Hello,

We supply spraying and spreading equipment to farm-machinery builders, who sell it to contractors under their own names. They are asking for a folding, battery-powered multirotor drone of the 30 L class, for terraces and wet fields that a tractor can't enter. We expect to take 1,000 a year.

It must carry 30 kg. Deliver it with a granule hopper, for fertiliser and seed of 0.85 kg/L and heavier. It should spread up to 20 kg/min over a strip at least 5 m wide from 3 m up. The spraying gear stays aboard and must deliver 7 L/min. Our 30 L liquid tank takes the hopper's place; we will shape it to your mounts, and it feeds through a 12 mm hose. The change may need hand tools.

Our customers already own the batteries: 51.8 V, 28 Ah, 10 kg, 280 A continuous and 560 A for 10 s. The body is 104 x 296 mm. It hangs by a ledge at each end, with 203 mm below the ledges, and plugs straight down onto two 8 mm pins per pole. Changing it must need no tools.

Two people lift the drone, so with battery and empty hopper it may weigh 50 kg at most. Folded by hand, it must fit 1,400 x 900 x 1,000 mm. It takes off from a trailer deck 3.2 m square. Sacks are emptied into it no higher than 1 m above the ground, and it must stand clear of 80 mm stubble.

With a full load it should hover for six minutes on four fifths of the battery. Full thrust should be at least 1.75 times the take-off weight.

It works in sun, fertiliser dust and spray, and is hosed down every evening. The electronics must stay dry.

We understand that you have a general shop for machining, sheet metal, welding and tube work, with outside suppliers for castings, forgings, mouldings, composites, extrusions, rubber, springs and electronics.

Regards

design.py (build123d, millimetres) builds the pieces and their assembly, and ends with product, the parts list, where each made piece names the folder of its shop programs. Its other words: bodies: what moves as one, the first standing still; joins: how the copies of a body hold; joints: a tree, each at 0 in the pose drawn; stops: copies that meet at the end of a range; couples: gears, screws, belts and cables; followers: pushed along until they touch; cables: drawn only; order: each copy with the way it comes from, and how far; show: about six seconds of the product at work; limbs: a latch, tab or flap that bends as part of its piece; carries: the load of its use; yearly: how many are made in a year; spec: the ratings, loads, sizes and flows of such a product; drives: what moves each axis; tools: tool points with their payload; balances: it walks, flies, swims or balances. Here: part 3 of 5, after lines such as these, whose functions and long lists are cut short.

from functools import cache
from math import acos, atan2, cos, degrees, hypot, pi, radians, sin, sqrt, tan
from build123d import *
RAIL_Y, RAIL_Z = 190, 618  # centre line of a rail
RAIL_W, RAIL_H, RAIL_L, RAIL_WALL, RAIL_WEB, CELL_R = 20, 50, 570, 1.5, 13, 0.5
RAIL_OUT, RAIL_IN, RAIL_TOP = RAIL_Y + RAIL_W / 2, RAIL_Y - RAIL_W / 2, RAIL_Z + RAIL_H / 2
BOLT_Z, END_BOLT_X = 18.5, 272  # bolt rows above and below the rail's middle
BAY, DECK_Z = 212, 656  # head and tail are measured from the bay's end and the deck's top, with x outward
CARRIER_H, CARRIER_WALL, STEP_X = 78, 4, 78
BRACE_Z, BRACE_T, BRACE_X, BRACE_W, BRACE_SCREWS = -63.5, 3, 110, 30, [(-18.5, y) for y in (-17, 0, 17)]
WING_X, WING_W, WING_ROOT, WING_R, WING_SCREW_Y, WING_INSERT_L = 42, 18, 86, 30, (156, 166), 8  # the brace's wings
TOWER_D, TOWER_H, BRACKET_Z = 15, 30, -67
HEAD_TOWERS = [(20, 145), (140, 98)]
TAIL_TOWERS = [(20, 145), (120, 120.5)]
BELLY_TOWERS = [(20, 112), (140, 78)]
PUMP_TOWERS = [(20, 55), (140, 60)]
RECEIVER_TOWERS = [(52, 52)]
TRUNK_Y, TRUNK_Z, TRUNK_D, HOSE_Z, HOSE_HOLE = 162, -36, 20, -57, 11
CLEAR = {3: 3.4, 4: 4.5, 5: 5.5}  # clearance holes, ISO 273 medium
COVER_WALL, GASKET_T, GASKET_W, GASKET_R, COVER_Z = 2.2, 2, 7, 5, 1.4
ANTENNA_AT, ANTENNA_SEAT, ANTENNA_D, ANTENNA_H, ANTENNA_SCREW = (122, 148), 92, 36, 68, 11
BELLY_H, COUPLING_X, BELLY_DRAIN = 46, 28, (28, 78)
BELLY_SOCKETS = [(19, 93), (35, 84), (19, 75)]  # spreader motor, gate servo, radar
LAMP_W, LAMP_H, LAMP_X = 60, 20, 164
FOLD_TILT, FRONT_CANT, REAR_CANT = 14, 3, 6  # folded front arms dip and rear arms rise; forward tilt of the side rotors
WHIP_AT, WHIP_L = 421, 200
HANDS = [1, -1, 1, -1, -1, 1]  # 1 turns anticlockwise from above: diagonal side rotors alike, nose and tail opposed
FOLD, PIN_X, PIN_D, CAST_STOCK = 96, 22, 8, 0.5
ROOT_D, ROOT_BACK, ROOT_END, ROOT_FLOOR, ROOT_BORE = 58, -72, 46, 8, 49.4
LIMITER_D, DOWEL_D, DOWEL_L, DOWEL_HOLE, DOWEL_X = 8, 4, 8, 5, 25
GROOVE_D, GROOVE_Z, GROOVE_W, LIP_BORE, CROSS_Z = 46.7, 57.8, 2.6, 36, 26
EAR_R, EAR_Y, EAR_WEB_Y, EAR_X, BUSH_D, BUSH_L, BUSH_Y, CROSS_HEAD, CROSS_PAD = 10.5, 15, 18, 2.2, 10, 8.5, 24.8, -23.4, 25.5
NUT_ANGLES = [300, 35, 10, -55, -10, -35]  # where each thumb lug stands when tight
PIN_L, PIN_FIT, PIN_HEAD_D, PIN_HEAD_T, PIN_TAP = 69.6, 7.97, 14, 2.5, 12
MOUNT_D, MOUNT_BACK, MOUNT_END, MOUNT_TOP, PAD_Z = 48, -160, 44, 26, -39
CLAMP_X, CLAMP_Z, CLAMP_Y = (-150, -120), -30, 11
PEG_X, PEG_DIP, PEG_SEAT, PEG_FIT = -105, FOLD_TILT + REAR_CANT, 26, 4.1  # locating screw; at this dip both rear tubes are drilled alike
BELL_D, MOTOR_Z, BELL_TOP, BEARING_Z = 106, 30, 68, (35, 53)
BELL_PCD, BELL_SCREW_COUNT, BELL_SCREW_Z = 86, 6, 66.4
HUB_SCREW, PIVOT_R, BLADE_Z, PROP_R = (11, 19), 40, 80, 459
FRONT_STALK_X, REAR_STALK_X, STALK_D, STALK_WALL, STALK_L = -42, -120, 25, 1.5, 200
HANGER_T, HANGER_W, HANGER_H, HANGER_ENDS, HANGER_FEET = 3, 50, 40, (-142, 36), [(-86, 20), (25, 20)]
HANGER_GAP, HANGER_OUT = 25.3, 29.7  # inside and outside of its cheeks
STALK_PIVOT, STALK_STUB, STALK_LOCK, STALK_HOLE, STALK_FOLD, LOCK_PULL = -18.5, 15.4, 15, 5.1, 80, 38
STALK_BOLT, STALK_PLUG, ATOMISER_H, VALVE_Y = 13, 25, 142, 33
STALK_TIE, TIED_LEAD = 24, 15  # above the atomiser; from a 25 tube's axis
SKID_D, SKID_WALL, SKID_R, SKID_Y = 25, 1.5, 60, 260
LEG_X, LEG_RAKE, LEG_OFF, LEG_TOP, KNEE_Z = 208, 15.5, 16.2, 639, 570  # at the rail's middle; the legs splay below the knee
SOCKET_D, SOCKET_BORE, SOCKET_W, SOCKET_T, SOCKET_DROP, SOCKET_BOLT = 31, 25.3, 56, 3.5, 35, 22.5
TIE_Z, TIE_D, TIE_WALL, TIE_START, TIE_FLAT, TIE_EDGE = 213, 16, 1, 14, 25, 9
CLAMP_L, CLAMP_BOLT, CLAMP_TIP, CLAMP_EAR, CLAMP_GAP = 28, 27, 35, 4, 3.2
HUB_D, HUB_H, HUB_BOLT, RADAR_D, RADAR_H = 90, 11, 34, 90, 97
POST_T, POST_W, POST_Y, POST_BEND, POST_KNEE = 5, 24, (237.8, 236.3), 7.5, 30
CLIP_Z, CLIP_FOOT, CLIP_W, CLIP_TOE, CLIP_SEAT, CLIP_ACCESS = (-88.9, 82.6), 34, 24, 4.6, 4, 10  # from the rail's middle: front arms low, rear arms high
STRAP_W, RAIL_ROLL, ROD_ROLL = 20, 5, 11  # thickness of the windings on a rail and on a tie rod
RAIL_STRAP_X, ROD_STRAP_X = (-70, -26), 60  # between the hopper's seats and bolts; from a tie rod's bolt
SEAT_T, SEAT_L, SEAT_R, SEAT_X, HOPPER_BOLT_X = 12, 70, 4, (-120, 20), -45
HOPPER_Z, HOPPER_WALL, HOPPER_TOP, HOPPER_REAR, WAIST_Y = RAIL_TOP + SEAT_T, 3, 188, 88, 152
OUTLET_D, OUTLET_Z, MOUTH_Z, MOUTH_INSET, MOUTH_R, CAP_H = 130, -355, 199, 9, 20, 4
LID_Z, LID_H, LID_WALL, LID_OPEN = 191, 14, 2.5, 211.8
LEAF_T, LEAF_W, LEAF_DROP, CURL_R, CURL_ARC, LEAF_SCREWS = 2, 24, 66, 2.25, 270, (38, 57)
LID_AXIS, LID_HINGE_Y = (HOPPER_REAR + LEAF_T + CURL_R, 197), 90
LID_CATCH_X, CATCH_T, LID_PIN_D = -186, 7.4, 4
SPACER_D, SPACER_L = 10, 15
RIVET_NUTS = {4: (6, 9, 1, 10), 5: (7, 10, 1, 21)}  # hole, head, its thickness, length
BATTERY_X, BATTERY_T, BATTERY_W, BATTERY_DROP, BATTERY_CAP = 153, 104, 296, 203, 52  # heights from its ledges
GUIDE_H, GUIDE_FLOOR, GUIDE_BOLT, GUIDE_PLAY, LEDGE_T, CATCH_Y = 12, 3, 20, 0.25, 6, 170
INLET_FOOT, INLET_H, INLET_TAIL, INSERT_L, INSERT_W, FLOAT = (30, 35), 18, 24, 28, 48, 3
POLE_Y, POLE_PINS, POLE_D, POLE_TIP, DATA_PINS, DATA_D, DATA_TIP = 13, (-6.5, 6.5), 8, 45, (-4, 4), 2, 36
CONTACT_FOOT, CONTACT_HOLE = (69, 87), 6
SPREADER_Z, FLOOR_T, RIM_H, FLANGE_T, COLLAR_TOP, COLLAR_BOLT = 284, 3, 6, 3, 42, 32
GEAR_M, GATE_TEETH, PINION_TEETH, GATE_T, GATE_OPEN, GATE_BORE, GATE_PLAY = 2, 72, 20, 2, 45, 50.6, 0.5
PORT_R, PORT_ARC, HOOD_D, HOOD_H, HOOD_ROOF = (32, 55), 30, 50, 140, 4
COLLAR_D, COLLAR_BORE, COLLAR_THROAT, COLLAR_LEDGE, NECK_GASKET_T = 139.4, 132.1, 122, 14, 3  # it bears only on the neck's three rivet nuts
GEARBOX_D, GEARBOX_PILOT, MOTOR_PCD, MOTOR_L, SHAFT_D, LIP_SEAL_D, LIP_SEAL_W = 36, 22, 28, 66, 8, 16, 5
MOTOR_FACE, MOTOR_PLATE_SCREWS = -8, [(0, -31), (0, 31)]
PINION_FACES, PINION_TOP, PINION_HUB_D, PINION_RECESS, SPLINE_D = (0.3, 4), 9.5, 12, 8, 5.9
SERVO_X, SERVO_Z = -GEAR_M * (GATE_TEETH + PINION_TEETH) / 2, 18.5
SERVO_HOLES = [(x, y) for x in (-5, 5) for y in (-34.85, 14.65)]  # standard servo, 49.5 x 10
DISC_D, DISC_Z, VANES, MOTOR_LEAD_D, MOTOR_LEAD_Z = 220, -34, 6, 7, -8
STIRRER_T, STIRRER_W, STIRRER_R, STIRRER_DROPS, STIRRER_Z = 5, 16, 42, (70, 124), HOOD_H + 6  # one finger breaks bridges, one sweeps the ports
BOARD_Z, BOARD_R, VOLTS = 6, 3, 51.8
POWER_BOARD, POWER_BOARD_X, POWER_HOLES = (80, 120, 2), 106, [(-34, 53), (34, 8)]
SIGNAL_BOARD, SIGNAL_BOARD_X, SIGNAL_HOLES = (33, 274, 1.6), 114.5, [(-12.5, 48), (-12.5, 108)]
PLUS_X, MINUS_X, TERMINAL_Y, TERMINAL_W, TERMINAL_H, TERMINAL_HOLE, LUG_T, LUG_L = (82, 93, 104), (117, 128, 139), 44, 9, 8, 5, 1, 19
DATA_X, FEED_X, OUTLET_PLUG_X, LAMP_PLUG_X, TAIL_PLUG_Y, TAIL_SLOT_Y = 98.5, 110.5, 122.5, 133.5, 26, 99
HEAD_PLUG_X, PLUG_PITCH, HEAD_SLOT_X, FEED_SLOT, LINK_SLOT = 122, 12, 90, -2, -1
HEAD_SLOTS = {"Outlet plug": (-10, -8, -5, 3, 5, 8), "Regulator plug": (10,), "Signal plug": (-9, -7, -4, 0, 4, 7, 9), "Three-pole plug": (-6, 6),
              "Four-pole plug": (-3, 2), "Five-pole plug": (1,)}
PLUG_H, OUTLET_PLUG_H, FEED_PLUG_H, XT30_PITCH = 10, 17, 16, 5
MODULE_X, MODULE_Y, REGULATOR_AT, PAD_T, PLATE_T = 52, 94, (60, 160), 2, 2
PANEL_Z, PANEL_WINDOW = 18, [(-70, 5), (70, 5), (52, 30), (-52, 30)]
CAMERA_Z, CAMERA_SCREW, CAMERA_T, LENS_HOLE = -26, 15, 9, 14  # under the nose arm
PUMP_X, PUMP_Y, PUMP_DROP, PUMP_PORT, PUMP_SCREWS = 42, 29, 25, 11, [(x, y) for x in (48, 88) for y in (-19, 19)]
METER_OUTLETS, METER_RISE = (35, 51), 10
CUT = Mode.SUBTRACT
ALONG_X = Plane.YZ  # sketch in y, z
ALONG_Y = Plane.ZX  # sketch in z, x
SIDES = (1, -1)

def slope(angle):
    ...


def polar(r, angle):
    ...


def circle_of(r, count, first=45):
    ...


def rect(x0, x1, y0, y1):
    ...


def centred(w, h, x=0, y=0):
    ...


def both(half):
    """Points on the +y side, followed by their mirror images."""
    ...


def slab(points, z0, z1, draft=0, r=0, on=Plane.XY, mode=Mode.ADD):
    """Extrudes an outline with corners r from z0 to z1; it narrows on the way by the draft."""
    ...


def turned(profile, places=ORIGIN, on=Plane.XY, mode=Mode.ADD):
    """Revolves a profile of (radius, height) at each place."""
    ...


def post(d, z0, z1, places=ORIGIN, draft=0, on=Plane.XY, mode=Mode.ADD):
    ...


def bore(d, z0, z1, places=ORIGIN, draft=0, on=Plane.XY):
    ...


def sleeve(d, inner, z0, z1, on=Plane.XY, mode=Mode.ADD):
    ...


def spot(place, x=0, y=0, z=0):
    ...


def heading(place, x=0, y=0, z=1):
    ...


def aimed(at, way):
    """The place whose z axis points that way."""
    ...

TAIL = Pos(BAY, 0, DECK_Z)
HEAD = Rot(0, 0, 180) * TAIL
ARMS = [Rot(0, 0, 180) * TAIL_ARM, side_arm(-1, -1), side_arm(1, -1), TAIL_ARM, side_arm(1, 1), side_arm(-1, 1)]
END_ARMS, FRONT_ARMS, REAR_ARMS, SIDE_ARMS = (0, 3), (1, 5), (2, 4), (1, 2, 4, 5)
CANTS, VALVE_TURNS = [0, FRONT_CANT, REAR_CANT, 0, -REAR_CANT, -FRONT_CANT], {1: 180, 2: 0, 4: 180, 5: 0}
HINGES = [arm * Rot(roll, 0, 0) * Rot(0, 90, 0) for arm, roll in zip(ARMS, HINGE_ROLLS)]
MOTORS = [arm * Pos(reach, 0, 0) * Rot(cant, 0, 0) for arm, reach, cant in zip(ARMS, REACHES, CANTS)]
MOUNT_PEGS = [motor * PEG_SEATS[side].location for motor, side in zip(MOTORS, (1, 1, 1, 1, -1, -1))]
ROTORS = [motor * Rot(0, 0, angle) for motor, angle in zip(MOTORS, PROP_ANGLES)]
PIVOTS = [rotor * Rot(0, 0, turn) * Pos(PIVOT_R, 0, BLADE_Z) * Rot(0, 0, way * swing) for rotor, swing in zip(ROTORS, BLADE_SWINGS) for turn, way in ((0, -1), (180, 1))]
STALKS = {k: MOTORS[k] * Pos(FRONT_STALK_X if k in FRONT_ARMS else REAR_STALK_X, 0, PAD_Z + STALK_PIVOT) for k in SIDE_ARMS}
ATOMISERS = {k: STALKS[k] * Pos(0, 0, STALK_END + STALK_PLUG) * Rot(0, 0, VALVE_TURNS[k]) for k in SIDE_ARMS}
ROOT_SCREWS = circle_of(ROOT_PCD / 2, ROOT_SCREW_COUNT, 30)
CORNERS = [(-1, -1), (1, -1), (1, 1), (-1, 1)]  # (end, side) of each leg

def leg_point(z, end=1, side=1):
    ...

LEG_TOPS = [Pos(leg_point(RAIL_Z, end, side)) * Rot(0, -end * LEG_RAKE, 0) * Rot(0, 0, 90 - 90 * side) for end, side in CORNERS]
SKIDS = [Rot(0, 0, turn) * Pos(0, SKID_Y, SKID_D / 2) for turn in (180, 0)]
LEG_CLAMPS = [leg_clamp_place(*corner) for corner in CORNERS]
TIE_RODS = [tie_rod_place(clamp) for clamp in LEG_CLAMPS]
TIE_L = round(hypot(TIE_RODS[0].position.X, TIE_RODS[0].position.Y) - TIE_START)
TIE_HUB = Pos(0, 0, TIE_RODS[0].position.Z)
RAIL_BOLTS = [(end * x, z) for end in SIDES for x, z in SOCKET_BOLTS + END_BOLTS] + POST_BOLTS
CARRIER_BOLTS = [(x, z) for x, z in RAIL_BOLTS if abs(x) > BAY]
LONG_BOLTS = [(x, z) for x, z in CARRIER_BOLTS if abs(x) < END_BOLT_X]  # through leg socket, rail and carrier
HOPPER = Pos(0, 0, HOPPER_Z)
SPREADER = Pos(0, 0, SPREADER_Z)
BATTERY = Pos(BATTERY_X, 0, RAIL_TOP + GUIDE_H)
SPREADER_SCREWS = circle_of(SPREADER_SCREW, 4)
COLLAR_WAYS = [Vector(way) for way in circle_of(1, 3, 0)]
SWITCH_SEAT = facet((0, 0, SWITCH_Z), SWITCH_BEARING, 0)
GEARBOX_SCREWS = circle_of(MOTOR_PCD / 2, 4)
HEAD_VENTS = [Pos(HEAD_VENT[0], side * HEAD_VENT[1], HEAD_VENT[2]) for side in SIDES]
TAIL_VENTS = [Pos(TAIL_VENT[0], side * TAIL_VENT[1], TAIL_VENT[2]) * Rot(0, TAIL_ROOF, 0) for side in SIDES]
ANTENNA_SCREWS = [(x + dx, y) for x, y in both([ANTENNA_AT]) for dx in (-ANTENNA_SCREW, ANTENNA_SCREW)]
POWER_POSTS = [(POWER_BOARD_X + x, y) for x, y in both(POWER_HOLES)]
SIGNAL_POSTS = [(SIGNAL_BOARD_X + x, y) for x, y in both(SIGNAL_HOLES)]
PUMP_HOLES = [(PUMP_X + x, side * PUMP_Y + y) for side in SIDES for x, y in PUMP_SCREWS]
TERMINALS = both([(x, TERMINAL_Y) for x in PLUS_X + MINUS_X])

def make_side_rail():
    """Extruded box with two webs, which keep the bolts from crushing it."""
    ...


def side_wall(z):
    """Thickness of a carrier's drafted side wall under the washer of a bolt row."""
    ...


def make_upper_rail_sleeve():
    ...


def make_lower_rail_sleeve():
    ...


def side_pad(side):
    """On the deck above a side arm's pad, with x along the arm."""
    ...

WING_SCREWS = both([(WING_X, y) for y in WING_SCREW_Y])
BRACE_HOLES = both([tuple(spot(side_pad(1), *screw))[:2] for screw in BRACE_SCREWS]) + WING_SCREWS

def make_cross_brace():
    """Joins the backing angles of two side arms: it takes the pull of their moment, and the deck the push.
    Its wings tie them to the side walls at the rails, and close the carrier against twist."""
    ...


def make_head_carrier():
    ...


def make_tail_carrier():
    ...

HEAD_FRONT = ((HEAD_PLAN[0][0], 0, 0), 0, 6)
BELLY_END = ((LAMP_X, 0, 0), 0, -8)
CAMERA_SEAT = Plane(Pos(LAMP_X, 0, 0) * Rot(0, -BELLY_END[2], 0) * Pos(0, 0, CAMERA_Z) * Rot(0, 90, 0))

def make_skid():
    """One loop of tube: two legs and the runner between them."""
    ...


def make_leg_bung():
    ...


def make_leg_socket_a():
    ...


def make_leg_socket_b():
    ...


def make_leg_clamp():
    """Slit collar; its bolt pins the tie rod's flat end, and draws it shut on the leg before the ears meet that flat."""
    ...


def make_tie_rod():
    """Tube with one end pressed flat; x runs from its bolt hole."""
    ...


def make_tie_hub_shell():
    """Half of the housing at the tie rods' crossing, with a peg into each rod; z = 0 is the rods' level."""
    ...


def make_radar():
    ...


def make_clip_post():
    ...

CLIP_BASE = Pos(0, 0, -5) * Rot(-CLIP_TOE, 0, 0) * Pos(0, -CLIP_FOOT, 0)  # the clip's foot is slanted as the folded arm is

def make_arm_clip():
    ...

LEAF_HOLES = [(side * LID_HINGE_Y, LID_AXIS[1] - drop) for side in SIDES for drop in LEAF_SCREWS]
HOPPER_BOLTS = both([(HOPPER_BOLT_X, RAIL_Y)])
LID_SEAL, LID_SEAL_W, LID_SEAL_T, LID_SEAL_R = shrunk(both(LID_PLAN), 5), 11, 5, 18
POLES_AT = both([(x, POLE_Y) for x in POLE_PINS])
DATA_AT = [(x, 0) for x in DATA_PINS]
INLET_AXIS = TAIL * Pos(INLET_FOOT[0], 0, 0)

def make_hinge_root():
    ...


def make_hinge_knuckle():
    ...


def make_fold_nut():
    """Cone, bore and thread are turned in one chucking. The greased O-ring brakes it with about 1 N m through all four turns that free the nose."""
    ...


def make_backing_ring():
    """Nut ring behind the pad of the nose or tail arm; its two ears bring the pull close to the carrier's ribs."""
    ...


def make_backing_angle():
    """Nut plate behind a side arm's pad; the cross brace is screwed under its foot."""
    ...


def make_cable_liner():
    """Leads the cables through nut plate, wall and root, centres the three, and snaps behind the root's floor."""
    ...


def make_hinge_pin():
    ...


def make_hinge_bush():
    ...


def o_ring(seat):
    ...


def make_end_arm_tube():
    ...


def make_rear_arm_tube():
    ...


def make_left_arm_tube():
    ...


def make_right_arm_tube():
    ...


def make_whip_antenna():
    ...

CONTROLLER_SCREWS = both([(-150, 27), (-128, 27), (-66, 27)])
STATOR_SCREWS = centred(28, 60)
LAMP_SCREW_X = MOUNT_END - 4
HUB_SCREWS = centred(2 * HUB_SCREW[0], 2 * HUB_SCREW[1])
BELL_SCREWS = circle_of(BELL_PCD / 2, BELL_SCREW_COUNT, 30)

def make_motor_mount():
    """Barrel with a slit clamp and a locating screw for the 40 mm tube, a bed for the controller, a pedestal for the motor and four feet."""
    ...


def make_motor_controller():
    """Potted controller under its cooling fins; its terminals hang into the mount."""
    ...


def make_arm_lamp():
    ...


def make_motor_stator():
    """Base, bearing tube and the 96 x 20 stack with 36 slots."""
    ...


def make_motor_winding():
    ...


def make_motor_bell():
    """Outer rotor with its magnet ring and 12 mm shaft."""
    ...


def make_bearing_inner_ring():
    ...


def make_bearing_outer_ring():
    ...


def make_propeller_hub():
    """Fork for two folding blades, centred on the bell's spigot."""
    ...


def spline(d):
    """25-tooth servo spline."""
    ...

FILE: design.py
def make_motor_plate():
    """Carries the disc's motor under the hood, between the ports."""
    with BuildPart() as plate:
        slab(both([(17, 15), (6, 37), (-6, 37), (-17, 15)]), 0, PLATE_T, r=4)
        bore(GEARBOX_PILOT + 0.2, 0, PLATE_T)
        bore(CLEAR[3], 0, PLATE_T, GEARBOX_SCREWS + MOTOR_PLATE_SCREWS)
    return plate.part


def gear_motor():
    """36 mm planetary gear motor with its controller in the end cap; z = 0 is its face."""
    r = SHAFT_D / 2 + 0.05
    with BuildPart() as motor:
        post(GEARBOX_D, -MOTOR_L, 0)
        post(GEARBOX_PILOT, 0, 2)
        slab(rect(-9, 1, 0.2, 8), -MOTOR_L - 8, -MOTOR_L, r=1)
        turned([(0, 2), (r, 2), (r, -29.9), (12.5, -29.9), (12.5, -56.1), (0, -56.1)], mode=CUT)
        bore(3, -10, 0, GEARBOX_SCREWS)
    return motor.part


def gear_shaft(length, flat):
    """Rotor and output shaft as one, with a flat and a tapped end"""
    r = SHAFT_D / 2
    with BuildPart() as shaft:
        turned([(0, -56), (12, -56), (12, -30), (r, -30), (r, length), (0, length)])
        slab(rect(-r, r, r - 1, r + 1), length - flat, length, mode=CUT)
        bore(4, length - 10, length)
    return shaft.part


DISC_SHAFT, STIRRER_SHAFT = MOTOR_FACE - DISC_Z - 3, STIRRER_Z + STIRRER_T - 0.2 - HOOD_H + HOOD_ROOF


def make_stirrer_seal():
    r, outer = SHAFT_D / 2, LIP_SEAL_D / 2 + 0.1
    with BuildPart() as seal:
        turned([(r + 0.6, LIP_SEAL_W), (outer, LIP_SEAL_W), (outer, 0), (outer - 1.2, 0), (outer - 1.2, LIP_SEAL_W - 1.2), (r + 1.5, LIP_SEAL_W - 1.2),
                (r + 1.2, 0.8), (r + 0.3, 0.8), (r - 0.2, 1.6)])
    return seal.part


def make_gate_servo():
    """Standard waterproof servo, output down; z as in the spreader."""
    with BuildPart() as servo:
        slab(rect(-10, 10, -30.3, 10.1), SERVO_Z - 7.5, SERVO_Z + 29, r=2)
        slab(rect(-9.5, 9.5, -37.6, 17.4), SERVO_Z, SERVO_Z + 2.5, r=1)
        bore(3.2, SERVO_Z, SERVO_Z + 2.5, SERVO_HOLES)
        turned([(0, 10), (3, 10), (3, 13.9), (7.5, 13.9), (7.5, 17.1), (0, 17.1)], mode=CUT)
    return servo.part


def make_servo_output():
    with BuildPart() as output:
        turned([(0, PINION_TOP), (SPLINE_D / 2, PINION_TOP), (SPLINE_D / 2, 14), (7, 14), (7, 17), (0, 17)])
        slab(spline(SPLINE_D - 0.02), PINION_FACES[1] + 0.2, PINION_TOP)
        bore(3, PINION_FACES[1], 15)
    return output.part


# ---------------------------------------------------------------- pumps

def make_pump_bracket():
    with BuildPart() as plate:
        slab(rect(11, 147, -68, 68), 0, PLATE_T, r=8)
        slab(rect(34, 78, -44, 44), 0, PLATE_T, r=8, mode=CUT)
        slab(rect(99, 121, -44, 44), 0, PLATE_T, r=8, mode=CUT)
        bore(CLEAR[4], 0, PLATE_T, both(PUMP_TOWERS) + PUMP_HOLES)
    return plate.part


def make_pump():
    """Diaphragm head, brushless motor and foot; x = 0 is the face with the suction port."""
    with BuildPart() as pump:
        slab(centred(48, 46), 0, 38, r=8, on=ALONG_X)
        post(44, 38, 104, on=ALONG_X)
        slab(rect(42, 94, -24, 24), PUMP_DROP - 10, PUMP_DROP, r=4)
        turned([(0, 23.9), (11, 23.9), (11, 34.1), (4.05, 34.1), (4.05, 49.9), (14.5, 49.9), (14.5, 90.1), (4.05, 90.1), (4.05, 104), (0, 104)], on=ALONG_X, mode=CUT)
        bore(4, PUMP_DROP - 10, PUMP_DROP, PUMP_SCREWS)
        bore(12, 0, 5, on=ALONG_X)
        for side in SIDES:
            bore(10, side * 24, side * 14, [(0, PUMP_PORT)], on=ALONG_Y)
    return pump.part


def make_pump_rotor():
    with BuildPart() as rotor:
        turned([(0, 30), (4, 30), (4, 50), (14, 50), (14, 90), (4, 90), (4, 103), (0, 103)], on=ALONG_X)
        post(17, 24, 34, [(0, 1.5)], on=ALONG_X)
    return rotor.part


def make_suction_manifold():
    """Feeds both pumps from one self-closing coupling for the liquid tank's 12 mm hose."""
    with BuildPart() as manifold:
        post(18, -PUMP_Y - 10, PUMP_Y + 10, on=ALONG_Y)
        post(12, 0, PUMP_X - COUPLING_X + 5, [(-PUMP_Y, 0), (PUMP_Y, 0)], on=ALONG_X)
        turned([(0, 0), (8, 0), (8, -16), (10, -18), (10, -42), (0, -42)])
        bore(12, -42, -20)
        bore(9, -20, 0)
        bore(10, -PUMP_Y - 6, PUMP_Y + 6, on=ALONG_Y)
        bore(8, 0, PUMP_X - COUPLING_X + 5, [(-PUMP_Y, 0), (PUMP_Y, 0)], on=ALONG_X)
    return manifold.part


def make_flow_meter():
    """Turbine meter on a push-in stem, with two outlets for 8 mm hose."""
    with BuildPart() as meter:
        turned([(0, -10), (5, -10), (5, 0), (13, 0), (13, 24), (8, 26), (8, 60), (0, 60)], on=ALONG_Y)
        post(13, 0, METER_RISE, [(0, y) for y in METER_OUTLETS])
        bore(7, -10, 56, on=ALONG_Y)
        bore(6, 0, METER_RISE, [(0, y) for y in METER_OUTLETS])
    return meter.part


# ---------------------------------------------------------------- electronics

def bare_board(size, screws, *pin_holes):
    with BuildPart() as board:
        slab(centred(*size[:2]), 0, size[2], r=BOARD_R)
        for d, places in ((3.2, both(screws)), *pin_holes):
            bore(d, 0, size[2], places)
    return board.part


def make_power_board():
    return bare_board(POWER_BOARD, POWER_HOLES, (CONTACT_HOLE, both([(sum(CONTACT_FOOT) / 2 - POWER_BOARD_X, POLE_Y)])),
                      (TERMINAL_HOLE, [(x - POWER_BOARD_X, y) for x, y in TERMINALS]),
                      (1.8, both([(FEED_X - POWER_BOARD_X, XT30_PITCH / 2)])))


def make_signal_board():
    return bare_board(SIGNAL_BOARD, SIGNAL_HOLES, (1.8, [(HEAD_PLUG_X + side * XT30_PITCH / 2 - SIGNAL_BOARD_X, FEED_SLOT * PLUG_PITCH) for side in SIDES]))


def module(length, width, height):
    with BuildPart() as case:
        slab(centred(length, width), 0, height, r=4)
        chamfer(case.edges().group_by(Axis.Z)[-1], 1.5)
    return case.part


def make_flight_controller():
    return module(46, 72, 20)


def make_power_module():
    return module(42, 54, 18)


def make_radio_receiver():
    return module(42, 56, 16)


def make_satellite_receiver():
    return module(46, 64, 14)


def make_module_pad():
    with BuildPart() as pad:
        slab(centred(36, 46), 0, PAD_T, r=4)
    return pad.part


def make_receiver_plate():
    with BuildPart() as plate:
        slab(both([(25, 36), (9, RECEIVER_TOWERS[0][1] + 9), (-9, RECEIVER_TOWERS[0][1] + 9), (-25, 36)]), 0, PLATE_T, r=6)
        bore(CLEAR[4], 0, PLATE_T, both([(0, RECEIVER_TOWERS[0][1])]))
    return plate.part


def plug(length, width, height):
    """A mated pair: shrouded header, and the plug with its key and latch."""
    with BuildPart() as pair:
        slab(centred(length, width), 0, 0.7 * height)
        slab(centred(length - 1.6, width - 1.2), 0.7 * height, height)
        slab(centred(3, 1, 0, width / 2 - 0.5), 0.7 * height, height)
    return pair.part


def signal_plug(poles):
    """JST XA"""
    return plug(2.5 * (poles + 1), 6.4, PLUG_H)


def outlet_plug(poles):
    """Micro-Fit 3.0, two rows"""
    return plug(1.5 * poles + 3.6, 7.4, OUTLET_PLUG_H)


def make_controller_plug():
    return plug(15.3, 5.4, PLUG_H)


def make_feed_plug():
    return plug(10.4, 5.4, FEED_PLUG_H)


def make_motor_terminal():
    with BuildPart() as terminal:
        slab(centred(TERMINAL_W, TERMINAL_W), 0, TERMINAL_H, r=0.5)
        post(TERMINAL_HOLE - 0.2, -3, 0)
        bore(4, 0.3, TERMINAL_H)
    return terminal.part


def make_motor_lug():
    """Crimped on its lead, which leaves toward +y; it passes every liner, bush and seal on the way."""
    with BuildPart() as lug:
        post(8, 0, LUG_T)
        slab(rect(-2.5, 2.5, 0, 10), 0, LUG_T)
        post(6.6, 8, LUG_L, [(3, 0)], on=ALONG_Y)
        bore(4.3, 0, LUG_T)
    return lug.part


def make_front_panel():
    """Bonded behind the head cover's window."""
    with BuildPart() as plate:
        slab(centred(32, 150), 0, PLATE_T, r=3)
    return plate.part


def make_camera():
    """Looks along +z through the belly's sloping front wall, 8 degrees down."""
    r = LENS_HOLE / 2 - 0.1
    with BuildPart() as camera:
        slab(centred(20, 38), -CAMERA_T, 0, r=3)
        turned([(0, 0), (r, 0), (r, 6), (5.5, 6), (5, 5.5), (0, 6)])
        bore(3, 0, -7, both([(0, CAMERA_SCREW)]))
    return camera.part

def make_positioning_antenna():
    with BuildPart() as antenna:
        post(ANTENNA_D, 0, ANTENNA_H, draft=2.5)
        fillet(antenna.edges().sort_by(Axis.Z)[-1], 4)
        post(7, -8, 0)
        bore(3, 0, 12, circle_of(ANTENNA_SCREW, 2, 0))
    return antenna.part


def make_tail_lamp():
    """Slides into the notch of the belly cover, whose wall lies in its groove; x = 0 is that wall's outside."""
    with BuildPart() as lamp:
        slab(rect(-LAMP_W / 2 - 4, LAMP_W / 2 + 4, -LAMP_H - 3, -0.5), 0.1, 6, 15, 4, ALONG_X)
        slab(rect(0.1 - LAMP_W / 2, LAMP_W / 2 - 0.1, -LAMP_H - 0.1, -0.4), -COVER_WALL - 0.1, 0.1, on=ALONG_X)
        slab(rect(-LAMP_W / 2 - 4, LAMP_W / 2 + 4, -LAMP_H - 3, -2), -COVER_WALL - 0.1, -11, r=3, on=ALONG_X)
    return lamp.part


def wall_bush(inner, hole, wall):
    """Pushed in from outside until its bead snaps behind the wall."""
    r = hole / 2
    with BuildPart() as bush:
        turned([(inner / 2, -2), (r + 2.5, -2), (r + 2.5, 0), (r, 0), (r, wall), (r + 0.7, wall), (r - 0.3, wall + 2), (inner / 2, wall + 2)])
    return bush.part


def make_belly_socket():
    """M8 panel socket, front mounted, with an M10 x 0.75 body."""
    with BuildPart() as socket:
        turned([(0, -15), (2.7, -15), (2.7, -12), (5, -12), (5, 0), (6.5, 0), (6.5, 3), (4, 3), (4, -4), (0, -4)])
    return socket.part


def make_belly_socket_nut():
    with BuildPart() as nut:
        slab(circle_of(12 / sqrt(3), 6, 0), 0, 2.5)
        bore(10, 0, 2.5)
    return nut.part


def make_belly_plug():
    with BuildPart() as cable_plug:
        turned([(0, -3.5), (4, -3.5), (4, 3), (5, 3), (5, 14), (6.25, 15), (6.25, 33), (3.5, 39.5), (0, 39.5)])
    return cable_plug.part


def make_trunk_clip():
    """Holds a trunk and its hose to a rail's inside, clear of hopper and battery; y = 0 is that face, z = 0 the deck."""
    y = TRUNK_Y - RAIL_IN
    with BuildPart() as clip:
        slab(rect(-2, 0, HOSE_Z - 5, TRUNK_Z + 10), -8, 8, on=ALONG_X)
        for z, d in ((TRUNK_Z, 15.5), (HOSE_Z, 8.2)):
            slab(rect(y, -1, z - 1.5, z + 1.5), -4, 4, on=ALONG_X)
            post(d + 3, -4, 4, [(y, z)], on=ALONG_X)
            bore(d, -4, 4, [(y, z)], on=ALONG_X)
            slab(centred(d, 3, y - d / 2, z), -4, 4, on=ALONG_X, mode=CUT)
    return clip.part


def cable_tie(d, out):
    """Round a tube and the 4 mm lead that lies so far out along x."""
    lean = degrees(acos((d / 2 - 2.3) / out))
    with BuildPart() as tie:
        for more, mode in ((1.2, Mode.ADD), (0, CUT)):
            with BuildSketch():
                Circle(d / 2 + more)
                with Locations((out, 0)):
                    Circle(2.3 + more)
                x, y = polar(2.3 + more, lean)
                Polygon(*both([(out + x, y), polar(d / 2 + more, lean)]), align=None)
            extrude(amount=1.8, both=True, mode=mode)
        slab(rect(-d / 2 - 4.7, -d / 2 - 0.1, -3.2, 3.2), -3.1, 3.1)
    return tie.part


def make_leg_tie():
    return cable_tie(SKID_D, TIED_LEAD)


def make_rod_tie():
    return cable_tie(TIE_D, 10.5)


def make_rail_strap():
    """Holds a folded side arm; wound round its rail."""
    with BuildPart() as strap:
        slab(centred(RAIL_W + 2 * RAIL_ROLL, RAIL_H + 2 * RAIL_ROLL), -STRAP_W / 2, STRAP_W / 2, r=RAIL_WALL + RAIL_ROLL, on=ALONG_X)
        slab(centred(RAIL_W, RAIL_H), -STRAP_W / 2, STRAP_W / 2, r=RAIL_WALL, on=ALONG_X, mode=CUT)
    return strap.part


def make_rod_strap():
    """Holds the folded nose or tail arm; wound round its tie rod."""
    return washer(TIE_D + 2 * ROD_ROLL, TIE_D, STRAP_W)


def make_trunk_bush():
    return wall_bush(15.5, TRUNK_D, CARRIER_WALL)


def make_hose_bush():
    return wall_bush(8.4, HOSE_HOLE, CARRIER_WALL)


# ---------------------------------------------------------------- standard parts

def hex_socket(across, top, depth):
    slab(circle_of(across / sqrt(3), 6, 0), top - depth, top, mode=CUT)


def shank(d, length):
    return [(0, -length), (0.38 * d, -length), (d / 2, 0.12 * d - length)]


def cap_screw(d, length):
    """ISO 4762"""
    r = {3: 2.75, 4: 3.5, 5: 4.25}[d]
    with BuildPart() as screw:
        turned([*shank(d, length), (d / 2, 0), (r, 0), (r, 0.9 * d), (0.9 * r, d), (0, d)])
        hex_socket({3: 2.5, 4: 3, 5: 4}[d], d, 0.55 * d)
    return screw.part


def button_screw(d, length):
    """ISO 7380"""
    with BuildPart() as screw:
        turned([*shank(d, length), (d / 2, 0), (0.95 * d, 0), (0.95 * d, 0.08 * d), (0.86 * d, 0.22 * d), (0.38 * d, 0.55 * d), (0, 0.55 * d)])
        hex_socket(0.6 * d, 0.55 * d, 0.35 * d)
    return screw.part


def tapping_screw(d, length):
    """Pan head, thread-forming"""
    with BuildPart() as screw:
        turned([(0, -length), (0.1 * d, -length), (d / 2, 0.8 * d - length), (d / 2, 0), (0.95 * d, 0), (0.95 * d, 0.48 * d), (0.63 * d, 0.83 * d), (0, 0.83 * d)])
        hex_socket(0.7 * d, 0.83 * d, 0.45 * d)
    return screw.part


def make_arm_screw():
    """ISO 10642 M5 x 60"""
    with BuildPart() as screw:
        turned([*shank(5, 60), (2.5, -3.1), (5.6, 0), (0, 0)])
        hex_socket(3, 0, 2.2)
    return screw.part


def lock_nut(d):
    """ISO 10511"""
    across, hexagon, height = {4: (7, 3.2, 5), 5: (8, 4.7, 6.2)}[d]
    with BuildPart() as nut:
        slab(circle_of(across / sqrt(3), 6, 0), 0, hexagon)
        post(across - 0.5, hexagon, height, draft=18)
        bore(d, 0, height)
    return nut.part


def washer(d, inner, thickness):
    with BuildPart() as ring:
        sleeve(d, inner, 0, thickness)
    return ring.part


def insert(d, length):
    with BuildPart() as bush:
        sleeve(d + 1, d, -length, 0)
    return bush.part


def rivet_nut(d, closed=False):
    """z = 0 is the underside of its head; its neck folds behind the hopper's wall when it is set."""
    hole, head, thickness, length = RIVET_NUTS[d]
    with BuildPart() as nut:  # drawn without the fold
        turned([(0, thickness), (head / 2, thickness), (head / 2, 0), (hole / 2, 0), (hole / 2, -length), (0, -length)])
        bore(d + 0.6, thickness, -HOPPER_WALL - 1.5)
        bore(d, 0, 1.5 - length if closed else -length)
    return nut.part


def plain_pin(d, length):
    with BuildPart() as pin:
        post(d, 0, length)
        chamfer(pin.edges().filter_by(GeomType.CIRCLE), 0.3)
    return pin.part


def make_lid_pin():
    return plain_pin(LID_PIN_D, 32)


# ---------------------------------------------------------------- where each copy stands

FLIP = Rot(180, 0, 0)
TO_X, FROM_X, TO_Y, FROM_Y = Rot(0, 90, 0), Rot(0, -90, 0), Rot(-90, 0, 0), Rot(90, 0, 0)  # turn a screw's head that way
OUTWARD = {1: TO_Y, -1: FROM_Y}
HEAD_TOP, TAIL_TOP = HEAD * Pos(0, 0, COVER_Z), TAIL * Pos(0, 0, COVER_Z)
HEAD_BELLY, TAIL_BELLY = HEAD * Pos(0, 0, -CARRIER_H), TAIL * Pos(0, 0, -CARRIER_H)
VENTS = [HEAD_TOP * vent for vent in HEAD_VENTS] + [TAIL_TOP * vent for vent in TAIL_VENTS]
CLIP_POSTS = [Rot(0, 0, turn) * Pos(0, RAIL_OUT, RAIL_Z) for turn in (180, 0)]
CLIP_FEET = [place * Pos(0, y - RAIL_OUT, z) * Rot(0, side * turn, 0) for place, side in zip(CLIP_POSTS, (-1, 1))
             for y, z, turn in zip(POST_Y, CLIP_Z, (FOLD_TILT - 90, FOLD_TILT + 90))]
GUIDES = [Pos(BATTERY_X, 0, RAIL_Z) * Rot(0, over, 0) * Rot(0, 0, turn) * Pos(0, RAIL_Y, RAIL_H / 2) for over in (0, 180) for turn in (180, 0)]
CATCHES = [HOPPER * Pos(LID_CATCH_X, 0, HOPPER_TOP), *(guide * Pos(0, CATCH_Y - RAIL_Y, GUIDE_H) * Rot(0, 0, -90) for guide in GUIDES[:2])]
LID_HINGES = [HOPPER * Pos(LID_AXIS[0], side * LID_HINGE_Y, LID_AXIS[1]) for side in SIDES]
PUMPS = [HEAD * Pos(PUMP_X, side * PUMP_Y, BRACKET_Z - PLATE_T - PUMP_DROP) for side in SIDES]
METERS = [pump * Pos(PUMP_PORT, side * 24, 0) * Rot(0, 0, 90 - 90 * side) for pump, side in zip(PUMPS, SIDES)]
HANGERS = [MOTORS[k] * Pos(0, 0, PAD_Z) for k in SIDE_ARMS]
LOCK_PINS = [STALKS[k] * Rot(0, 0, VALVE_TURNS[k]) * Pos(0, -HANGER_OUT / 2, -STALK_LOCK) * FROM_Y * Rot(0, 0, -90) for k in SIDE_ARMS]
SOCKETS = [HEAD_BELLY * Pos(x, y, -BELLY_H) * FLIP for x, y in BELLY_SOCKETS]
LEG_WAY = heading(LEG_CLAMPS[0])
LEG_TIES = [Plane(leg_point(z, -1, -1), x_dir=LEG_WAY.cross(Vector(1, 0, 0)), z_dir=LEG_WAY).location for z in (385, 290)]
ROD_TIES = [Plane(spot(TIE_RODS[0], x), x_dir=(0, 0, 1), z_dir=heading(TIE_RODS[0], 1, 0, 0)).location for x in (100, TIE_L - 130)]
ROD_STRAPS = [aimed(spot(rod, ROD_STRAP_X), heading(rod, 1, 0, 0)) for rod in TIE_RODS[2:]]
SERVO = SPREADER * Pos(SERVO_X, 0, 0)
RADAR = TIE_HUB * Pos(0, 0, -HUB_H)
LAMP = TAIL_BELLY * Pos(LAMP_X, 0, 0) * Rot(0, -BELLY_END[2], 0)
FRONT_PANEL = HEAD_TOP * Pos(HEAD_FRONT[0]) * Rot(0, -HEAD_FRONT[2], 0) * Pos(-COVER_WALL - PLATE_T, 0, PANEL_Z) * TO_X
CAMERA = HEAD_BELLY * CAMERA_SEAT.offset(-COVER_WALL).location
PADS = [HEAD * Pos(at) for at in ((MODULE_X, 0), (MODULE_X, -MODULE_Y), REGULATOR_AT, (MODULE_X, MODULE_Y), (MODULE_X, 0, TOWER_H + PLATE_T))]
UNITS = ("Flight controller", "Power module", "Payload regulator", "Radio receiver", "Satellite receiver")
POWER_TOP, SIGNAL_TOP = BOARD_Z + POWER_BOARD[2], BOARD_Z + SIGNAL_BOARD[2]
TAIL_SLOTS = {"Outlet plug": both([(OUTLET_PLUG_X, TAIL_PLUG_Y)]), "Three-pole plug": [(LAMP_PLUG_X, -TAIL_PLUG_Y)], "Four-pole plug": [(LAMP_PLUG_X, TAIL_PLUG_Y)]}
WASHER_T = 1


def over(place, points, z, turn=Location()):
    return [place * Pos(x, y, z) * turn for x, y in points]


def each(places, *locals_):
    return [place * local for place in places for local in locals_]


def rail_bolts(holes):
    return [Pos(x, side * (RAIL_OUT + {0: POST_T, END_BOLT_X: 0}.get(abs(x), SOCKET_T)), RAIL_Z + z) * OUTWARD[side] for side in SIDES for x, z in holes]


PLACES = {
    "Head carrier": [HEAD],
    "Tail carrier": [TAIL],
    "Side rail": [Pos(0, side * RAIL_Y, RAIL_Z) for side in (-1, 1)],
    "Rail bolt": rail_bolts([bolt for bolt in RAIL_BOLTS if bolt not in LONG_BOLTS]),
    "Long rail bolt": rail_bolts(LONG_BOLTS),
    **{f"{row} rail sleeve": [Pos(x, side * RAIL_IN, RAIL_Z + z) * OUTWARD[-side] for side in SIDES for x, z in CARRIER_BOLTS if z == level]
       for row, level in (("Upper", BOLT_Z), ("Lower", -BOLT_Z))},
    "Rail washer": [Pos(x, side * (RAIL_IN - side_wall(z)), RAIL_Z + z) * OUTWARD[-side] for side in SIDES for x, z in CARRIER_BOLTS],
    "Rail nut": [Pos(x, side * (RAIL_IN - side_wall(z) - WASHER_T if abs(x) > BAY else RAIL_IN), RAIL_Z + z) * OUTWARD[-side] for side in SIDES for x, z in RAIL_BOLTS],
    "Large insert": [*over(HEAD, both(BELLY_TOWERS), -CARRIER_H, FLIP), *over(HEAD, both(PUMP_TOWERS), BRACKET_Z, FLIP),
                     *over(HEAD, both(RECEIVER_TOWERS), TOWER_H), *over(TAIL, both(BELLY_TOWERS), -CARRIER_H, FLIP)],
    "Small insert": [*over(HEAD, SIGNAL_POSTS, BOARD_Z), *over(TAIL, POWER_POSTS, BOARD_Z), *over(TAIL, both([INLET_FOOT]), 0)],
    "Wing insert": [bush for end in (HEAD, TAIL) for bush in over(end, WING_SCREWS, BRACE_Z, FLIP)],
    # landing gear
    "Skid": SKIDS,
    "Leg socket A": LEG_TOPS[0::2],
    "Leg socket B": LEG_TOPS[1::2],
    "Leg bung": each(LEG_TOPS, Pos(0, 0, (LEG_TOP - RAIL_Z) / cos(radians(LEG_RAKE)))),
    "Leg bolt": [top * Rot(0, 0, 90 + 90 * end * side) * Pos(SOCKET_D / 2, 0, 0) * TO_X for top, (end, side) in zip(LEG_TOPS, CORNERS)],
    "Leg nut": [top * Rot(0, 0, 90 + 90 * end * side) * Pos(-SOCKET_D / 2, 0, 0) * FROM_X for top, (end, side) in zip(LEG_TOPS, CORNERS)],
    "Leg clamp": LEG_CLAMPS,
    "Tie bolt": each(LEG_CLAMPS, Pos(CLAMP_BOLT, CLAMP_GAP / 2 + CLAMP_EAR, 0) * TO_Y),
    "Tie nut": each(LEG_CLAMPS, Pos(CLAMP_BOLT, -CLAMP_GAP / 2 - CLAMP_EAR, 0) * FROM_Y),
    "Tie rod": TIE_RODS,
    "Tie hub shell": [TIE_HUB, TIE_HUB * FLIP],
    "Radar": [RADAR],
    "Radar screw": over(TIE_HUB, circle_of(HUB_BOLT, 4, 0), HUB_H),
    # fold joints and arms
    "Hinge root": HINGES,
    "Backing ring": [HINGES[k] * Pos(0, 0, ROOT_BACK - CARRIER_WALL) for k in END_ARMS],
    "Backing angle": each((HEAD, TAIL), *(side_pad(side) for side in SIDES)),
    "Cross brace": each((HEAD, TAIL), Pos(0, 0, BRACE_Z - BRACE_T)),
    "Brace screw": [screw for end in (HEAD, TAIL) for screw in over(end, BRACE_HOLES, BRACE_Z - BRACE_T, FLIP)],
    "Cable liner": each(HINGES, Pos(0, 0, ROOT_BACK - CARRIER_WALL)),
    "Root screw": [screw for hinge in HINGES for screw in over(hinge, ROOT_SCREWS, ROOT_BACK + ROOT_FLOOR)],
    "Root limiter": [limiter for hinge in HINGES for limiter in over(hinge, ROOT_SCREWS, ROOT_BACK - CARRIER_WALL)],
    "Root dowel": each(HINGES, Pos(DOWEL_X, 0, ROOT_BACK - CARRIER_WALL + 0.2)),
    "Hinge pin": [hinge * Pos(PIN_X, side * PIN_L / 2, 0) * OUTWARD[-side] for hinge, side in zip(HINGES, (1, 1, -1, -1, 1, -1))],
    "Pin screw": [hinge * Pos(PIN_X, -side * PIN_L / 2, 0) * OUTWARD[-side] for hinge, side in zip(HINGES, (1, 1, -1, -1, 1, -1))],
    "Hinge knuckle": HINGES,
    "Hinge bush": each(HINGES, *(Pos(PIN_X, side * BUSH_Y, 0) * OUTWARD[side] for side in SIDES)),
    "Nut O-ring": each(HINGES, Pos(0, 0, GROOVE_Z)),
    "Fold nut": [hinge * Rot(0, 0, angle) for hinge, angle in zip(HINGES, NUT_ANGLES)],
    "Arm screw": each(HINGES, Pos(CROSS_HEAD, 0, CROSS_Z) * FROM_X),
    "Arm screw nut": each(HINGES, Pos(CROSS_PAD, 0, CROSS_Z) * TO_X),
    "End arm tube": [HINGES[k] for k in END_ARMS],
    "Left arm tube": [HINGES[FRONT_ARMS[0]]],
    "Right arm tube": [HINGES[FRONT_ARMS[1]]],
    "Rear arm tube": [HINGES[k] for k in REAR_ARMS],
    "Whip antenna": [ARMS[k] * Pos(WHIP_AT, 0, 0) for k in FRONT_ARMS],
    "Clip post": CLIP_POSTS,
    "Arm clip": each(CLIP_FEET, Pos(0, POST_T, 0) * CLIP_BASE.inverse()),
    "Clip screw": each(CLIP_FEET, Pos(0, POST_T + CLIP_SEAT, 0) * TO_Y),
    "Clip nut": each(CLIP_FEET, FROM_Y),
    # propulsion
    **{part: MOTORS for part in ("Motor mount", "Motor controller", "Motor stator", "Motor winding")},
    "Arm lamp": each(MOTORS, Pos(MOUNT_END, 0, 0) * TO_X),
    "Controller screw": [screw for motor in MOTORS for screw in over(motor, CONTROLLER_SCREWS, MOUNT_TOP + 3)],
    "Stator screw": [screw for motor in MOTORS for screw in over(motor, STATOR_SCREWS, MOTOR_Z - 4, FLIP)],
    "Lamp screw": each(MOTORS, *(Pos(LAMP_SCREW_X, side * MOUNT_D / 2, 0) * OUTWARD[side] for side in SIDES)),
    "Mount screw": each(MOTORS, *(Pos(x, CLAMP_Y, CLAMP_Z) * TO_Y for x in CLAMP_X)),
    "Locating screw": each(MOUNT_PEGS, Pos(0, 0, PEG_SEAT)),
    **{ring: each(MOTORS, *(Pos(0, 0, z) for z in BEARING_Z)) for ring in ("Bearing inner ring", "Bearing outer ring")},
    "Motor bell": ROTORS,
    "Bell screw": [screw for rotor in ROTORS for screw in over(rotor, BELL_SCREWS, BELL_SCREW_Z)],
    "Propeller hub": ROTORS,
    "Hub screw": [screw for rotor in ROTORS for screw in over(rotor, HUB_SCREWS, BLADE_Z - 5)],
    "Anticlockwise blade": [pivot for k, pivot in enumerate(PIVOTS) if HANDS[k // 2] > 0],
    "Clockwise blade": [pivot for k, pivot in enumerate(PIVOTS) if HANDS[k // 2] < 0],
    "Blade bolt": PIVOTS,
    "Blade washer": each(PIVOTS, Pos(0, 0, -5), Pos(0, 0, 4)),
    # spraying
    "Stalk hanger": HANGERS,
    "Hanger screw": [screw for place in HANGERS for screw in over(place, both(HANGER_FEET), -HANGER_T, FLIP)],
    "Stalk": [stalk * Rot(0, 0, 0 if k in FRONT_ARMS else 180) for k, stalk in STALKS.items()],
    "Pivot bolt": each(STALKS.values(), Pos(0, HANGER_OUT / 2, 0) * TO_Y),
    "Pivot nut": each(STALKS.values(), Pos(0, -HANGER_OUT / 2, 0) * FROM_Y),
    "Lock pin": LOCK_PINS,
    "Stalk bolt": each(ATOMISERS.values(), Pos(STALK_D / 2 + 3, 0, STALK_BOLT - STALK_PLUG) * TO_X),
    "Stalk nut": each(ATOMISERS.values(), Pos(-STALK_D / 2 - 3, 0, STALK_BOLT - STALK_PLUG) * FROM_X),
    "Atomiser": list(ATOMISERS.values()),
    "Atomiser disc": list(ATOMISERS.values()),
    "Drip valve": each(ATOMISERS.values(), Pos(0, VALVE_Y, -10)),
    "Stalk tie": each(ATOMISERS.values(), Pos(0, 0, STALK_TIE) * Rot(0, 0, -90)),
    "Pump bracket": [HEAD * Pos(0, 0, BRACKET_Z - PLATE_T)],
    "Bracket screw": over(HEAD, both(PUMP_TOWERS), BRACKET_Z - PLATE_T, FLIP),
    "Pump": PUMPS,
    "Pump rotor": PUMPS,
    "Pump screw": over(HEAD, PUMP_HOLES, BRACKET_Z),
    "Suction manifold": [HEAD * Pos(COUPLING_X, 0, BRACKET_Z - PLATE_T - PUMP_DROP)],
    "Flow meter": METERS,
    # covers
    "Head cover": [HEAD_TOP],
    "Tail cover": [TAIL_TOP],
    "Head gasket": [HEAD],
    "Tail gasket": [TAIL],
    "Cover screw": over(HEAD, both(HEAD_TOWERS), TOWER_H - 3, FLIP) + over(TAIL, both(TAIL_TOWERS), TOWER_H - 3, FLIP),
    "Vent grille": VENTS,
    "Vent membrane": VENTS,
    "Head belly cover": [HEAD_BELLY],
    "Tail belly cover": [TAIL_BELLY],
    "Belly screw": [screw for belly in (HEAD_BELLY, TAIL_BELLY) for screw in over(belly, both(BELLY_TOWERS), -COVER_WALL, FLIP)],
    **{f"{load} {part}": [socket] for load, socket in zip(("Spreader", "Servo", "Radar"), SOCKETS) for part in ("socket", "plug")},
    "Belly socket nut": each(SOCKETS, Pos(0, 0, -COVER_WALL) * FLIP),
    "Head lead seal": [HEAD * Pos(HEAD_SLOT_X, 0, 0) * Rot(0, 0, 90)],
    "Left lead seal": [TAIL * Pos(0, -TAIL_SLOT_Y, 0)],
    "Right lead seal": [TAIL * Pos(0, TAIL_SLOT_Y, 0)],
    "Socket seal": [TAIL],
    "Trunk clip": [Pos(x, 0, DECK_Z) * Rot(0, 0, turn) * Pos(0, RAIL_IN, 0) for turn in (180, 0) for x in (-155, 72)],
    "Leg tie": LEG_TIES,
    "Rod tie": ROD_TIES,
    "Rail strap": [Pos(x, side * RAIL_Y, RAIL_Z) for side in (-1, 1) for x in RAIL_STRAP_X],
    "Rod strap": ROD_STRAPS,
    **{bush: [place for end in (HEAD, TAIL) for place in over(end, both([((CARRIER_H + z) * slope(1), TRUNK_Y)]), z, TO_X)]
       for bush, z in (("Trunk bush", TRUNK_Z), ("Hose bush", HOSE_Z))},
    # electronics
    "Power board": [TAIL * Pos(POWER_BOARD_X, 0, BOARD_Z)],
    "Signal board": [HEAD * Pos(SIGNAL_BOARD_X, 0, BOARD_Z)],
    "Board washer": over(TAIL, POWER_POSTS, POWER_TOP) + over(HEAD, SIGNAL_POSTS, SIGNAL_TOP),
    "Board screw": over(TAIL, POWER_POSTS, POWER_TOP + 0.5) + over(HEAD, SIGNAL_POSTS, SIGNAL_TOP + 0.5),
    "Battery socket": [TAIL],
    "Socket contact": over(TAIL, both([(INLET_FOOT[0], POLE_Y)]), 0),
    "Socket insert": [INLET_AXIS],
    "Socket cushion": [INLET_AXIS],
    "Data pin": over(INLET_AXIS, DATA_AT, 0),
    "Socket screw": over(TAIL, both([INLET_FOOT]), 3),
    "Motor terminal": over(TAIL, TERMINALS, POWER_TOP),
    "Motor lug": [TAIL * Pos(x, y, POWER_TOP + TERMINAL_H) * Rot(0, 0, 0 if y > 0 else 180) for x, y in TERMINALS],
    "Terminal screw": over(TAIL, TERMINALS, POWER_TOP + TERMINAL_H + LUG_T),
    **{kind: [*(HEAD * Pos(HEAD_PLUG_X, k * PLUG_PITCH, SIGNAL_TOP) for k in slots), *over(TAIL, TAIL_SLOTS.get(kind, []), POWER_TOP, Rot(0, 0, 90))]
       for kind, slots in HEAD_SLOTS.items()},
    "Feed plug": [TAIL * Pos(FEED_X, 0, POWER_TOP) * Rot(0, 0, 90), HEAD * Pos(HEAD_PLUG_X, FEED_SLOT * PLUG_PITCH, SIGNAL_TOP)],
    "Controller plug": [HEAD * Pos(HEAD_PLUG_X, LINK_SLOT * PLUG_PITCH, SIGNAL_TOP)],
    "Module pad": PADS,
    **{unit: [pad * Pos(0, 0, PAD_T)] for unit, pad in zip(UNITS, PADS)},
    "Receiver plate": [HEAD * Pos(MODULE_X, 0, TOWER_H)],
    "Plate screw": over(HEAD, both(RECEIVER_TOWERS), TOWER_H + PLATE_T),
    "Positioning antenna": over(HEAD_TOP, both([ANTENNA_AT]), ANTENNA_SEAT),
    "Antenna screw": over(HEAD_TOP, ANTENNA_SCREWS, ANTENNA_SEAT - COVER_WALL, FLIP),
    "Front panel": [FRONT_PANEL],
    "Camera": [CAMERA],
    "Camera screw": over(CAMERA, both([(0, CAMERA_SCREW)]), COVER_WALL),
    "Tail lamp": [LAMP],
    # battery
    "Battery": [BATTERY],
    "Battery cap": [BATTERY],
    "Battery sleeve": over(INLET_AXIS, POLES_AT, 0),
    "Data sleeve": over(INLET_AXIS, DATA_AT, 0),
    "Battery guide": GUIDES,
    "Guide bolt": each(GUIDES[:2], *(Pos(side * GUIDE_BOLT, 0, GUIDE_FLOOR) for side in SIDES)),
    "Guide nut": each(GUIDES[2:], *(Pos(side * GUIDE_BOLT, 0, GUIDE_FLOOR) for side in SIDES)),
    "Turn catch": CATCHES,
    "Catch spacer": CATCHES,
    "Catch O-ring": each(CATCHES, Pos(0, 0, (LEDGE_T + CATCH_T + SPACER_L) / 2)),
    "Catch washer": each(CATCHES, Pos(0, 0, SPACER_L)),
    "Catch screw": each(CATCHES, Pos(0, 0, -GUIDE_FLOOR) * FLIP),
    "Catch nut": each(CATCHES, Pos(0, 0, SPACER_L + WASHER_T)),
    # hopper and spreader
    "Hopper": [HOPPER],
    "Hopper seat": [Pos(x, 0, RAIL_TOP) * Rot(0, 0, turn) * Pos(0, RAIL_Y, 0) for turn in (180, 0) for x in SEAT_X],
    "Hopper spacer": over(HOPPER, HOPPER_BOLTS, -SEAT_T),
    "Hopper washer": over(HOPPER, HOPPER_BOLTS, -SEAT_T - RAIL_H, FLIP),
    "Hopper bolt": over(HOPPER, HOPPER_BOLTS, -SEAT_T - RAIL_H - WASHER_T, FLIP),
    "Hopper nut": over(HOPPER, HOPPER_BOLTS, 0, FLIP),
    "Lid": [HOPPER * Pos(0, 0, LID_Z)],
    "Lid gasket": [HOPPER * Pos(0, 0, LID_Z + LID_H - LID_WALL - LID_SEAL_T)],
    "Lid hinge": LID_HINGES,
    "Lid pin": [hinge * Pos(0, -side * 16, 0) * OUTWARD[side] for hinge, side in zip(LID_HINGES, SIDES)],
    "Leaf screw": [HOPPER * Pos(HOPPER_REAR + LEAF_T, y, z) * TO_X for y, z in LEAF_HOLES],
    "Leaf washer": [HOPPER * Pos(HOPPER_REAR - HOPPER_WALL, y, z) * FROM_X for y, z in LEAF_HOLES],
    "Leaf nut": [HOPPER * Pos(HOPPER_REAR - HOPPER_WALL - WASHER_T, y, z) * FROM_X for y, z in LEAF_HOLES],
    "Collar bolt": [SPREADER * aimed(way * (COLLAR_D / 2 - (COLLAR_BOLT - RIM_H - FLANGE_T - 3) * slope(0.5)) + (0, 0, COLLAR_BOLT), way) for way in COLLAR_WAYS],
    "Collar nut": [SPREADER * aimed(way * OUTLET_D / 2 + (0, 0, COLLAR_BOLT), way) for way in COLLAR_WAYS],
    "Neck gasket": [SPREADER * Pos(0, 0, COLLAR_LEDGE)],
    "Collar insert": over(SPREADER, SPREADER_SCREWS, RIM_H, FLIP),
    "Empty switch": [SPREADER * SWITCH_SEAT.location * Pos(0, 0, COLLAR_D / 2)],
    **{part: [SPREADER] for part in ("Spreader collar", "Spreader base", "Spreader gate")},
    "Spreader motor": [SPREADER * Pos(0, 0, MOTOR_FACE) * FLIP],
    "Spreader rotor": [SPREADER * Pos(0, 0, MOTOR_FACE) * Rot(0, 180, 0)],
    **{part: [SPREADER * Pos(0, 0, HOOD_H - HOOD_ROOF)] for part in ("Stirrer motor", "Stirrer shaft")},
    "Stirrer seal": [SPREADER * Pos(0, 0, HOOD_H - 1)],
    "Motor plate": [SPREADER * Pos(0, 0, MOTOR_FACE - PLATE_T)],
    "Motor plate screw": over(SPREADER, MOTOR_PLATE_SCREWS, MOTOR_FACE - PLATE_T, FLIP),
    "Base screw": over(SPREADER, SPREADER_SCREWS, -FLOOR_T, FLIP),
    "Gear motor screw": over(SPREADER, GEARBOX_SCREWS, HOOD_H) + over(SPREADER, GEARBOX_SCREWS, MOTOR_FACE - PLATE_T, FLIP),
    "Stirrer": [SPREADER * Pos(0, 0, STIRRER_Z)],
    "Stirrer washer": [SPREADER * Pos(0, 0, STIRRER_Z + STIRRER_T)],
    "Stirrer screw": [SPREADER * Pos(0, 0, STIRRER_Z + STIRRER_T + WASHER_T)],
    "Spreader disc": [SPREADER * Pos(0, 0, DISC_Z)],
    "Disc screw": [SPREADER * Pos(0, 0, DISC_Z) * FLIP],
    "Gate servo": [SERVO],
    **{part: [SERVO * Rot(0, 0, 180 / PINION_TEETH)] for part in ("Servo output", "Gate pinion")},
    "Pinion washer": [SERVO * Pos(0, 0, PINION_FACES[1]) * FLIP],
    "Pinion screw": [SERVO * Pos(0, 0, PINION_FACES[1] - 0.5) * FLIP],
    "Servo screw": over(SERVO, SERVO_HOLES, SERVO_Z + 2.5),
}


def copies(name, piece):
    return [place * piece for place in PLACES[name]]


if __name__ == "__main__":
    assembly = Compound(children=[
        *copies("Head carrier", make_head_carrier()),  # Head carrier
        *copies("Tail carrier", make_tail_carrier()),  # Tail carrier
        *copies("Side rail", make_side_rail()),  # Side rail
        *copies("Rail bolt", button_screw(5, 35)),  # Rail bolt
        *copies("Long rail bolt", button_screw(5, 40)),  # Long rail bolt

        *copies("Upper rail sleeve", make_upper_rail_sleeve()),  # Upper rail sleeve
        *copies("Lower rail sleeve", make_lower_rail_sleeve()),  # Lower rail sleeve
        *copies("Rail washer", washer(15, 5.3, WASHER_T)),  # Rail washer
        *copies("Rail nut", lock_nut(5)),  # Rail nut
        *copies("Large insert", insert(4, 8)),  # Large insert
        *copies("Small insert", insert(3, 6)),  # Small insert
        *copies("Wing insert", insert(5, WING_INSERT_L)),  # Wing insert
        *copies("Skid", make_skid()),  # Skid
        *copies("Leg socket A", make_leg_socket_a()),  # Leg socket A
        *copies("Leg socket B", make_leg_socket_b()),  # Leg socket B
        *copies("Leg bung", make_leg_bung()),  # Leg bung
        *copies("Leg bolt", cap_screw(5, 40)),  # Leg bolt
        *copies("Leg nut", lock_nut(5)),  # Leg nut
        *copies("Leg clamp", make_leg_clamp()),  # Leg clamp
        *copies("Tie bolt", cap_screw(5, 20)),  # Tie bolt
        *copies("Tie nut", lock_nut(5)),  # Tie nut
        *copies("Tie rod", make_tie_rod()),  # Tie rod
        *copies("Tie hub shell", make_tie_hub_shell()),  # Tie hub shell
        *copies("Radar", make_radar()),  # Radar
        *copies("Radar screw", cap_screw(4, 30)),  # Radar screw
        *copies("Hinge root", make_hinge_root()),  # Hinge root
        *copies("Backing ring", make_backing_ring()),  # Backing ring
        *copies("Backing angle", make_backing_angle()),  # Backing angle
        *copies("Cross brace", make_cross_brace()),  # Cross brace
        *copies("Brace screw", button_screw(5, 10)),  # Brace screw
        *copies("Cable liner", make_cable_liner()),  # Cable liner
        *copies("Root screw", cap_screw(5, 20)),  # Root screw
        *copies("Root limiter", washer(LIMITER_D, 5.3, CARRIER_WALL)),  # Root limiter
        *copies("Root dowel", plain_pin(DOWEL_D, DOWEL_L)),  # Root dowel
        *copies("Hinge pin", make_hinge_pin()),  # Hinge pin
        *copies("Pin screw", button_screw(5, 10)),  # Pin screw
        *copies("Hinge knuckle", make_hinge_knuckle()),  # Hinge knuckle
        *copies("Hinge bush", make_hinge_bush()),  # Hinge bush
        *copies("Nut O-ring", o_ring(GROOVE_D)),  # Nut O-ring
        *copies("Fold nut", make_fold_nut()),  # Fold nut
        *copies("Arm screw", make_arm_screw()),  # Arm screw
        *copies("Arm screw nut", lock_nut(5)),  # Arm screw nut
        *copies("End arm tube", make_end_arm_tube()),  # End arm tube
        *copies("Left arm tube", make_left_arm_tube()),  # Left arm tube
        *copies("Right arm tube", make_right_arm_tube()),  # Right arm tube
        *copies("Rear arm tube", make_rear_arm_tube()),  # Rear arm tube
        *copies("Whip antenna", make_whip_antenna()),  # Whip antenna
        *copies("Clip post", make_clip_post()),  # Clip post
        *copies("Arm clip", make_arm_clip()),  # Arm clip
        *copies("Clip screw", button_screw(5, 16)),  # Clip screw
        *copies("Clip nut", lock_nut(5)),  # Clip nut
        *copies("Motor mount", make_motor_mount()),  # Motor mount
        *copies("Motor controller", make_motor_controller()),  # Motor controller
        *copies("Motor stator", make_motor_stator()),  # Motor stator
        *copies("Motor winding", make_motor_winding()),  # Motor winding
        *copies("Arm lamp", make_arm_lamp()),  # Arm lamp
        *copies("Controller screw", cap_screw(3, 10)),  # Controller screw
        *copies("Stator screw", cap_screw(4, 10)),  # Stator screw
        *copies("Lamp screw", button_screw(3, 12)),  # Lamp screw
        *copies("Mount screw", cap_screw(5, 20)),  # Mount screw
        *copies("Locating screw", button_screw(4, 8)),  # Locating screw
        *copies("Bearing inner ring", make_bearing_inner_ring()),  # Bearing inner ring
        *copies("Bearing outer ring", make_bearing_outer_ring()),  # Bearing outer ring
        *copies("Motor bell", make_motor_bell()),  # Motor bell
        *copies("Bell screw", button_screw(3, 4)),  # Bell screw
        *copies("Propeller hub", make_propeller_hub()),  # Propeller hub
